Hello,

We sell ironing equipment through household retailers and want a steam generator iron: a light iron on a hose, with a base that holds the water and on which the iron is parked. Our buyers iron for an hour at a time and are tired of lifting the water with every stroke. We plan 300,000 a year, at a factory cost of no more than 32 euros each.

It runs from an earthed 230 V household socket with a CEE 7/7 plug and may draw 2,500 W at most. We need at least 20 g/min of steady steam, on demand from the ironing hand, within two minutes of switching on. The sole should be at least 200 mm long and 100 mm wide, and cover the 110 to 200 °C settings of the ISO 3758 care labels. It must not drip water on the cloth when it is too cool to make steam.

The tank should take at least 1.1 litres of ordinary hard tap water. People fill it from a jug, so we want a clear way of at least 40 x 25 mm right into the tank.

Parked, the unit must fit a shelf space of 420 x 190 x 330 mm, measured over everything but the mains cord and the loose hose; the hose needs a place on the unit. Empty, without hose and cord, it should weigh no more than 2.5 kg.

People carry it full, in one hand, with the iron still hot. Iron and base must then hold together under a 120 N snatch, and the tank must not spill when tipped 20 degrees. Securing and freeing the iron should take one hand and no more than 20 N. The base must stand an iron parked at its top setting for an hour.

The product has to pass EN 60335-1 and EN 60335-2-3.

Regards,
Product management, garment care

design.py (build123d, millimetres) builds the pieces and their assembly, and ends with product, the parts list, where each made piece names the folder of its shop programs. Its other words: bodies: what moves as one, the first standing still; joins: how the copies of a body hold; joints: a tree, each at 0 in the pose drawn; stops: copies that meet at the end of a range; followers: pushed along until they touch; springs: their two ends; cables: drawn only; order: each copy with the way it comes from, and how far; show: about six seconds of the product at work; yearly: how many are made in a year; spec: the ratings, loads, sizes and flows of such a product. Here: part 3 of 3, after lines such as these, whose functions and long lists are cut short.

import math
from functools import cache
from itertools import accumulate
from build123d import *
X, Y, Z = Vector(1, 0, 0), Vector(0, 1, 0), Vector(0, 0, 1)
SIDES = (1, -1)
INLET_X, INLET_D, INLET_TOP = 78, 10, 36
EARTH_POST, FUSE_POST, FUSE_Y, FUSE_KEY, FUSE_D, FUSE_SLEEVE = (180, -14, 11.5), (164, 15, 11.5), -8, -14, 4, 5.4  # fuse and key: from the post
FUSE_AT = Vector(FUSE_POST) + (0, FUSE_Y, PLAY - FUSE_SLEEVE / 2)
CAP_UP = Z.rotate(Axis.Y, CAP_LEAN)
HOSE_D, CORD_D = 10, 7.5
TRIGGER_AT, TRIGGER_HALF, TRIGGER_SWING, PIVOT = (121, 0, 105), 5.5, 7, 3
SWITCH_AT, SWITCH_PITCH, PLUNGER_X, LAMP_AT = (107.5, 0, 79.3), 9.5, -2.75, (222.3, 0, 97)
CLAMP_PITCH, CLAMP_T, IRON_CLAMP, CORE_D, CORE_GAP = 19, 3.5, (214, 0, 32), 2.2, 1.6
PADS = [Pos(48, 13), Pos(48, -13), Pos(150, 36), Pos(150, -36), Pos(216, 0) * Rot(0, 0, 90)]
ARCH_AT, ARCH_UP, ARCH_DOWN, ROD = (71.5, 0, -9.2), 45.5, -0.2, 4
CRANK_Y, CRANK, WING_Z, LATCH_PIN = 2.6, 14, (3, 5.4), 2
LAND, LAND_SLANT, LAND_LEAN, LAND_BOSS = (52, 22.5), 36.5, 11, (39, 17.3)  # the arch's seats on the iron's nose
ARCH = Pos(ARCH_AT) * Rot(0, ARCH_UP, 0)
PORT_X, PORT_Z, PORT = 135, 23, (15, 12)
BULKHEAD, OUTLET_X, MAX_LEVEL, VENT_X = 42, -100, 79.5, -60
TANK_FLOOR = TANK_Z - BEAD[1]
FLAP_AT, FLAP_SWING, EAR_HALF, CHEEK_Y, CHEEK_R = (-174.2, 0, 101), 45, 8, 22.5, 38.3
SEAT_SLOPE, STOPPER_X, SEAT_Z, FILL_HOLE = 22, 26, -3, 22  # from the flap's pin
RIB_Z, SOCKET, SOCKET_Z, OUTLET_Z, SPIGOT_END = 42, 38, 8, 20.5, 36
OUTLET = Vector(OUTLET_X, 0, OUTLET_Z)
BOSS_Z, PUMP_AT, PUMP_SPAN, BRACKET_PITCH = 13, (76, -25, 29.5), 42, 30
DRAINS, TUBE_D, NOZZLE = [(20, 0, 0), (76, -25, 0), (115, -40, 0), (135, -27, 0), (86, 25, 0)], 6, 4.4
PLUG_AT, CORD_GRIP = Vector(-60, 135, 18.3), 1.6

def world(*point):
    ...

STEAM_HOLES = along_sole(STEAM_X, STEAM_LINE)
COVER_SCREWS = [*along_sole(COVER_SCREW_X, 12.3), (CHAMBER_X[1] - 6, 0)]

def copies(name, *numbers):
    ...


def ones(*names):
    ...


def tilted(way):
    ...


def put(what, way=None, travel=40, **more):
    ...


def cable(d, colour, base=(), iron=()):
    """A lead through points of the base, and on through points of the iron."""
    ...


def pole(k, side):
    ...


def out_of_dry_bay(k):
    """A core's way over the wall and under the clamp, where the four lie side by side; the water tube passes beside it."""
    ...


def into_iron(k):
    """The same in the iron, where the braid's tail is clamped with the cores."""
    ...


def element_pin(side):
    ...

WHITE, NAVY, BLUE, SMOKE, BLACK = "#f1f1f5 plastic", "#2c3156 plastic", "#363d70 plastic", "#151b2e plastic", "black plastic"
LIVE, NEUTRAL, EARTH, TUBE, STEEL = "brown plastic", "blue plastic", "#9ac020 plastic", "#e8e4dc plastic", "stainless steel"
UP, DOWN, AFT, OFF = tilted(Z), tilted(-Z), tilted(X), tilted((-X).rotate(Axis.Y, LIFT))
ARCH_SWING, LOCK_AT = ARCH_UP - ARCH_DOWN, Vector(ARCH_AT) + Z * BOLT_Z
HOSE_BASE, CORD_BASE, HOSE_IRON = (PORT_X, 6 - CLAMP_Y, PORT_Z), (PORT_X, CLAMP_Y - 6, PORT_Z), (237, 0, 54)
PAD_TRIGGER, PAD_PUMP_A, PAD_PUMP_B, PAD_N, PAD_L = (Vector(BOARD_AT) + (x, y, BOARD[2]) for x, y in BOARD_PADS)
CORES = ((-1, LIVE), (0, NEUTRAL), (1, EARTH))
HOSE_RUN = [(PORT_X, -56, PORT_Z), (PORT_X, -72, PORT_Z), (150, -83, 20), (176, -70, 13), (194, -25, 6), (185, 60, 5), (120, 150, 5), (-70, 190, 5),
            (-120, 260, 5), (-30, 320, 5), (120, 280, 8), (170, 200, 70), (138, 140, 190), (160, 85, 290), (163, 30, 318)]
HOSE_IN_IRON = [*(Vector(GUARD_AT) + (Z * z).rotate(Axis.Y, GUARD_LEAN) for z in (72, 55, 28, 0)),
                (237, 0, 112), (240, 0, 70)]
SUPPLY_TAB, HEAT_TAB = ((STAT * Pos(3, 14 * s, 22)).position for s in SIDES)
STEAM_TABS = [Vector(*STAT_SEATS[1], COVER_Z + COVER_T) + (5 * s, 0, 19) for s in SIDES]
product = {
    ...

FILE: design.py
    "cables": [
        # The braided hose carries the water tube, live, neutral, earth and the trigger's core
        cable(HOSE_D, "#efeee6 fabric", [HOSE_BASE, *HOSE_RUN], [*HOSE_IN_IRON, HOSE_IRON]),
        cable(CORD_D, "white plastic", [PLUG_AT + X * 58, PLUG_AT + X * 75, (70, 135, 8), (125, 115, 14), (PORT_X, 88, PORT_Z), (PORT_X, 72, PORT_Z), CORD_BASE]),
        # Water, in 4 mm bores: a silicone tube from tank to pump, and one braided tube from there through the hose to the valve
        cable(TUBE_D, TUBE, [*(OUTLET + X * (SPIGOT_END + x) for x in (-9.5, 10)), (-10, -14, 24), *(Vector(PUMP_AT) - X * x for x in (50, 28.5))]),
        cable(TUBE_D, TUBE, [*(Vector(PUMP_AT) + X * x for x in (28.5, 42)), (130, -28, 26), HOSE_BASE]),
        cable(TUBE_D, TUBE, iron=[HOSE_IRON, (226, 4, 45), (196, 10, 44), (163, 14, 48), (100, 4, 55), (81, 0, 48), *((INLET_X, 0, INLET_TOP - z) for z in (0, 9.5))]),
        # Base: cord to terminal block, on to hose and board, board to pump
        *(cable(CORE_D, colour, [CORD_BASE, (143, 30, 31), pole(k, 1) + (3, 0, 6), pole(k, 1)]) for k, colour in CORES),
        *(cable(CORE_D, colour, [pole(k, -1), pole(k, -1) + (-4, -1, 8), *out_of_dry_bay(k), HOSE_BASE]) for k, colour in CORES),
        cable(CORE_D, BLACK, [PAD_TRIGGER, PAD_TRIGGER + Z * 14, *out_of_dry_bay(-2), HOSE_BASE]),
        *(cable(1.6, colour, [pole(k, -1), (122, (pole(k, -1).Y + at.Y) / 2, 28), at + Z * 10, at]) for k, colour, at in ((-1, LIVE, PAD_L), (0, NEUTRAL, PAD_N))),
        *(cable(1.6, "red plastic", [at, at + Z * 24, Vector(PUMP_AT) + (x, 14, 24), Vector(PUMP_AT) + (x, 0, 21)])
          for x, at in ((-6, PAD_PUMP_A), (6, PAD_PUMP_B))),
        # Iron, in silicone wire: live through fuse, thermostat and element to neutral; earth; lamp across the element
        cable(CORE_D, LIVE, iron=[*into_iron(0), (188, 5, 22), FUSE_AT + (17, 0, 2), FUSE_AT + X * 11]),
        cable(CORE_D, LIVE, iron=[FUSE_AT - X * 11, (154, -4, 12), (153, -11, 16), SUPPLY_TAB]),
        cable(CORE_D, LIVE, iron=[HEAT_TAB, (175, 22, 27), element_pin(1)]),
        cable(CORE_D, NEUTRAL, iron=[*into_iron(-2), (194, -18, 32), element_pin(-1)]),
        cable(CORE_D, EARTH, iron=[*into_iron(-1), (192, -8, 25), (193, -13, 16), Vector(EARTH_POST) + (11, 0, 1.5)]),
        # The pump's live passes the steam thermostat and the trigger's switch, so no water reaches a chamber too cool to boil it
        cable(1.6, LIVE, iron=[SUPPLY_TAB, (147, -16, 34), STEAM_TABS[0]]),
        cable(1.6, LIVE, iron=[STEAM_TABS[1], (122, -18, 45), (108, -8, 60), *(Vector(SWITCH_AT) - (8, 0, z) for z in (11, 6))]),
        cable(CORE_D, BLACK, iron=[*into_iron(1), (192, -6, 42), (165, -12, 50), (135, -6, 58), *(Vector(SWITCH_AT) - Z * z for z in (10, 6))]),
        *(cable(1.2, "white plastic", iron=[Vector(LAMP_AT) + (9, 2 * s, 0), (234, 8 * s, 88), (225, 20 * s, 55), element_pin(s)]) for s in SIDES)],
    "order": [
        {"group": "fuse", "steps": [put("Thermal fuse-1"), put("Fuse sleeve-1", AFT)]},
        {"group": "iron", "steps": [
            put("Element-1"), put("Heating body-1", UP),  # cast round the element, not put on it
            put("Sole seal-1", DOWN), put("Soleplate-1", DOWN),
            put("Chamber gasket-1", UP), put("Chamber cover-1", UP), put(copies("Cover screw", len(COVER_SCREWS)), UP), put("Valve grommet-1", UP), put("Inlet valve-1", UP),
            put(["@fuse", "Earth tag-1", "Tube clip-2"], UP), put(ones("Fuse clamp", "Lock washer"), UP), put(ones("Fuse screw", "Earth screw"), UP),
            put("Steam thermostat-1", UP), put(ones("Thermostat", "Thermostat spindle"), UP), put("Thermostat screw-1", UP),
            put("Skirt-1", UP, 60), put([*copies("Skirt screw", 3), "Cord clamp-1", "Coupler-1"], UP, 60), put(copies("Clamp screw", 2), UP),
            put("Handle-1", UP, 90), put(copies("Handle screw", 3), UP, 110), put("Far liner-1", Y, 80), put(ones("Trigger", "Lamp"), -Y, 80),
            put(ones("Microswitch", "Switch plunger"), -Y, 80), put("Trigger spring-1", -Y, 80), put("Near liner-1", -Y, 80),
            put("Dial-1", path=[UP * 13, -Y * 90]), put("Hose guard-1", UP), put("Grip cap-1", tilted(CAP_UP)),
            put("Front cover-1", UP, 100), put("Heel cover-1", AFT, 60), put("Heel screw-1", AFT)]},
        {"group": "rest", "steps": [
            put("Arch rod-1"), put("Lock arch-1", tilted((-X).rotate(Axis.Y, ARCH_UP)), 100),  # moulded round the rod
            put("Latch-1", tilted((-Z).rotate(Axis.Y, ARCH_UP))), put("Latch pin-1", -Y, 20), put("Rest plate-1", path=[UP * 8, AFT * 130])]},
        {"group": "deck", "steps": [
            put("Deck-1"), put("@rest", Z.rotate(Axis.Y, -33), 60), put("Lock bolt-1", path=[AFT * 10, DOWN * 40]),
            put("Lock spring-1", path=[AFT * 25, DOWN * 40]), put(["Lock frame-1", *copies("Rest washer", 2)], DOWN), put(copies("Rest screw", 4), DOWN)]},
        {"group": "cartridge", "steps": [put("Cartridge-1"), put("O-ring-1", Z, 80), put("O-ring-2", Z, 80)]},
        {"group": "flap", "steps": [put("Fill flap-1"), put("Fill stopper-1", -Z.rotate(Axis.Y, SEAT_SLOPE), 20)]},
        {"group": "tank", "steps": [
            put("Tank floor-1"), put("Tank shell-1", Z, 110), put("Tube clip-4", X),
            put("@flap", Z, 50, turn={"at": FLAP_AT, "axis": -Y, "angle": FLAP_SWING}), put("@deck", Z, 90), put(copies("Deck screw", 2), Z),
            put("Post cap-1", Z), put("Post screw-1", -Z, 100), put(copies("Rest pad", len(PADS)), UP)]},
        {"group": "pump", "steps": [put("Pump-1"), put("Pump bracket-1", X), put("Pump bracket-2", -X), put("Tube clip-1", X), put("Tube clip-3", -X)]},
        put("Tray-1"), put(copies("Foot", 4), -Z), put("@pump", Z), put(ones("Control board", "Terminal block"), Z),
        put([*copies("Pump screw", 4), *copies("Board screw", 4), *copies("Block screw", 2)], Z),
        put("Hose sleeve-1", -Y, 60), put("Cord sleeve-1", Y, 60), put(copies("Cord clamp", 2, 3, 4), Z), put(copies("Clamp screw", *range(3, 9)), Z),
        put("Plug-1", Z),  # it comes moulded on its cord
        put("Trim band-1", Z), put("@tank", Z, 80), put(copies("Tray screw", 4), -Z, 50),
        put("@cartridge", -Z, 90, turn={"at": (OUTLET_X, 0, 0), "axis": Z, "angle": 90}),
        put("@iron", OFF, 250)],  # with the arch swung down
    "spec": {
        "volts": 230, "watts": 2200, "size": [370, None, None], "hot": {"Element-1": 230},
        "work": [{"drive": "steam", "by": "finger", "out": "switch", "travel": 1.4, "newtons": 1.5}],
        "loads": [  # 135 N on the handle pull on the arch, and lift and push the post; the steam chamber is open to the air
            {"on": "Lock arch-1", "newtons": 115, "way": tilted((-X).rotate(Axis.Y, ARCH_UP + LAND_LEAN)),
             "at": world((ARCH * Pos(-LAND[0], 0, WING_Z[0])).position)},
            {"on": "Post cap-1", "newtons": 90, "way": Z.rotate(Axis.Y, 65)},
            *({"in": c, "bar": 0.2} for c in ones("Heating body", "Chamber cover", "Soleplate"))],
        "flows": [{"of": "water", "bar": 0, "in": (OUTLET_X, SOCKET / 2 + 4, TANK_FLOOR + 4), "out": OUTLET + X * (SOCKET / 2 + 4), "bore": 1.5},
                  {"of": "steam", "bar": 0.2, "in": world(INLET_X + 10, 0, 9.5), "out": world(*STEAM_HOLES[10], 1.5), "bore": 1}]},
    "show": [{"move": {"fill": FLAP_SWING}, "seconds": 0.7}, {"move": {"fill": 0, "heat": 100}, "seconds": 0.9}, {"light": True, "seconds": 0.4},
             {"move": {"lock": ARCH_SWING}, "seconds": 0.8}, {"move": {"lift": 160}, "seconds": 1.1},
             {"move": {"steam": TRIGGER_SWING}, "seconds": 0.4}, {"move": {"steam": 0}, "seconds": 0.4},
             {"move": {"lift": 0}, "seconds": 1}, {"move": {"lock": 0}, "seconds": 0.7}],
}
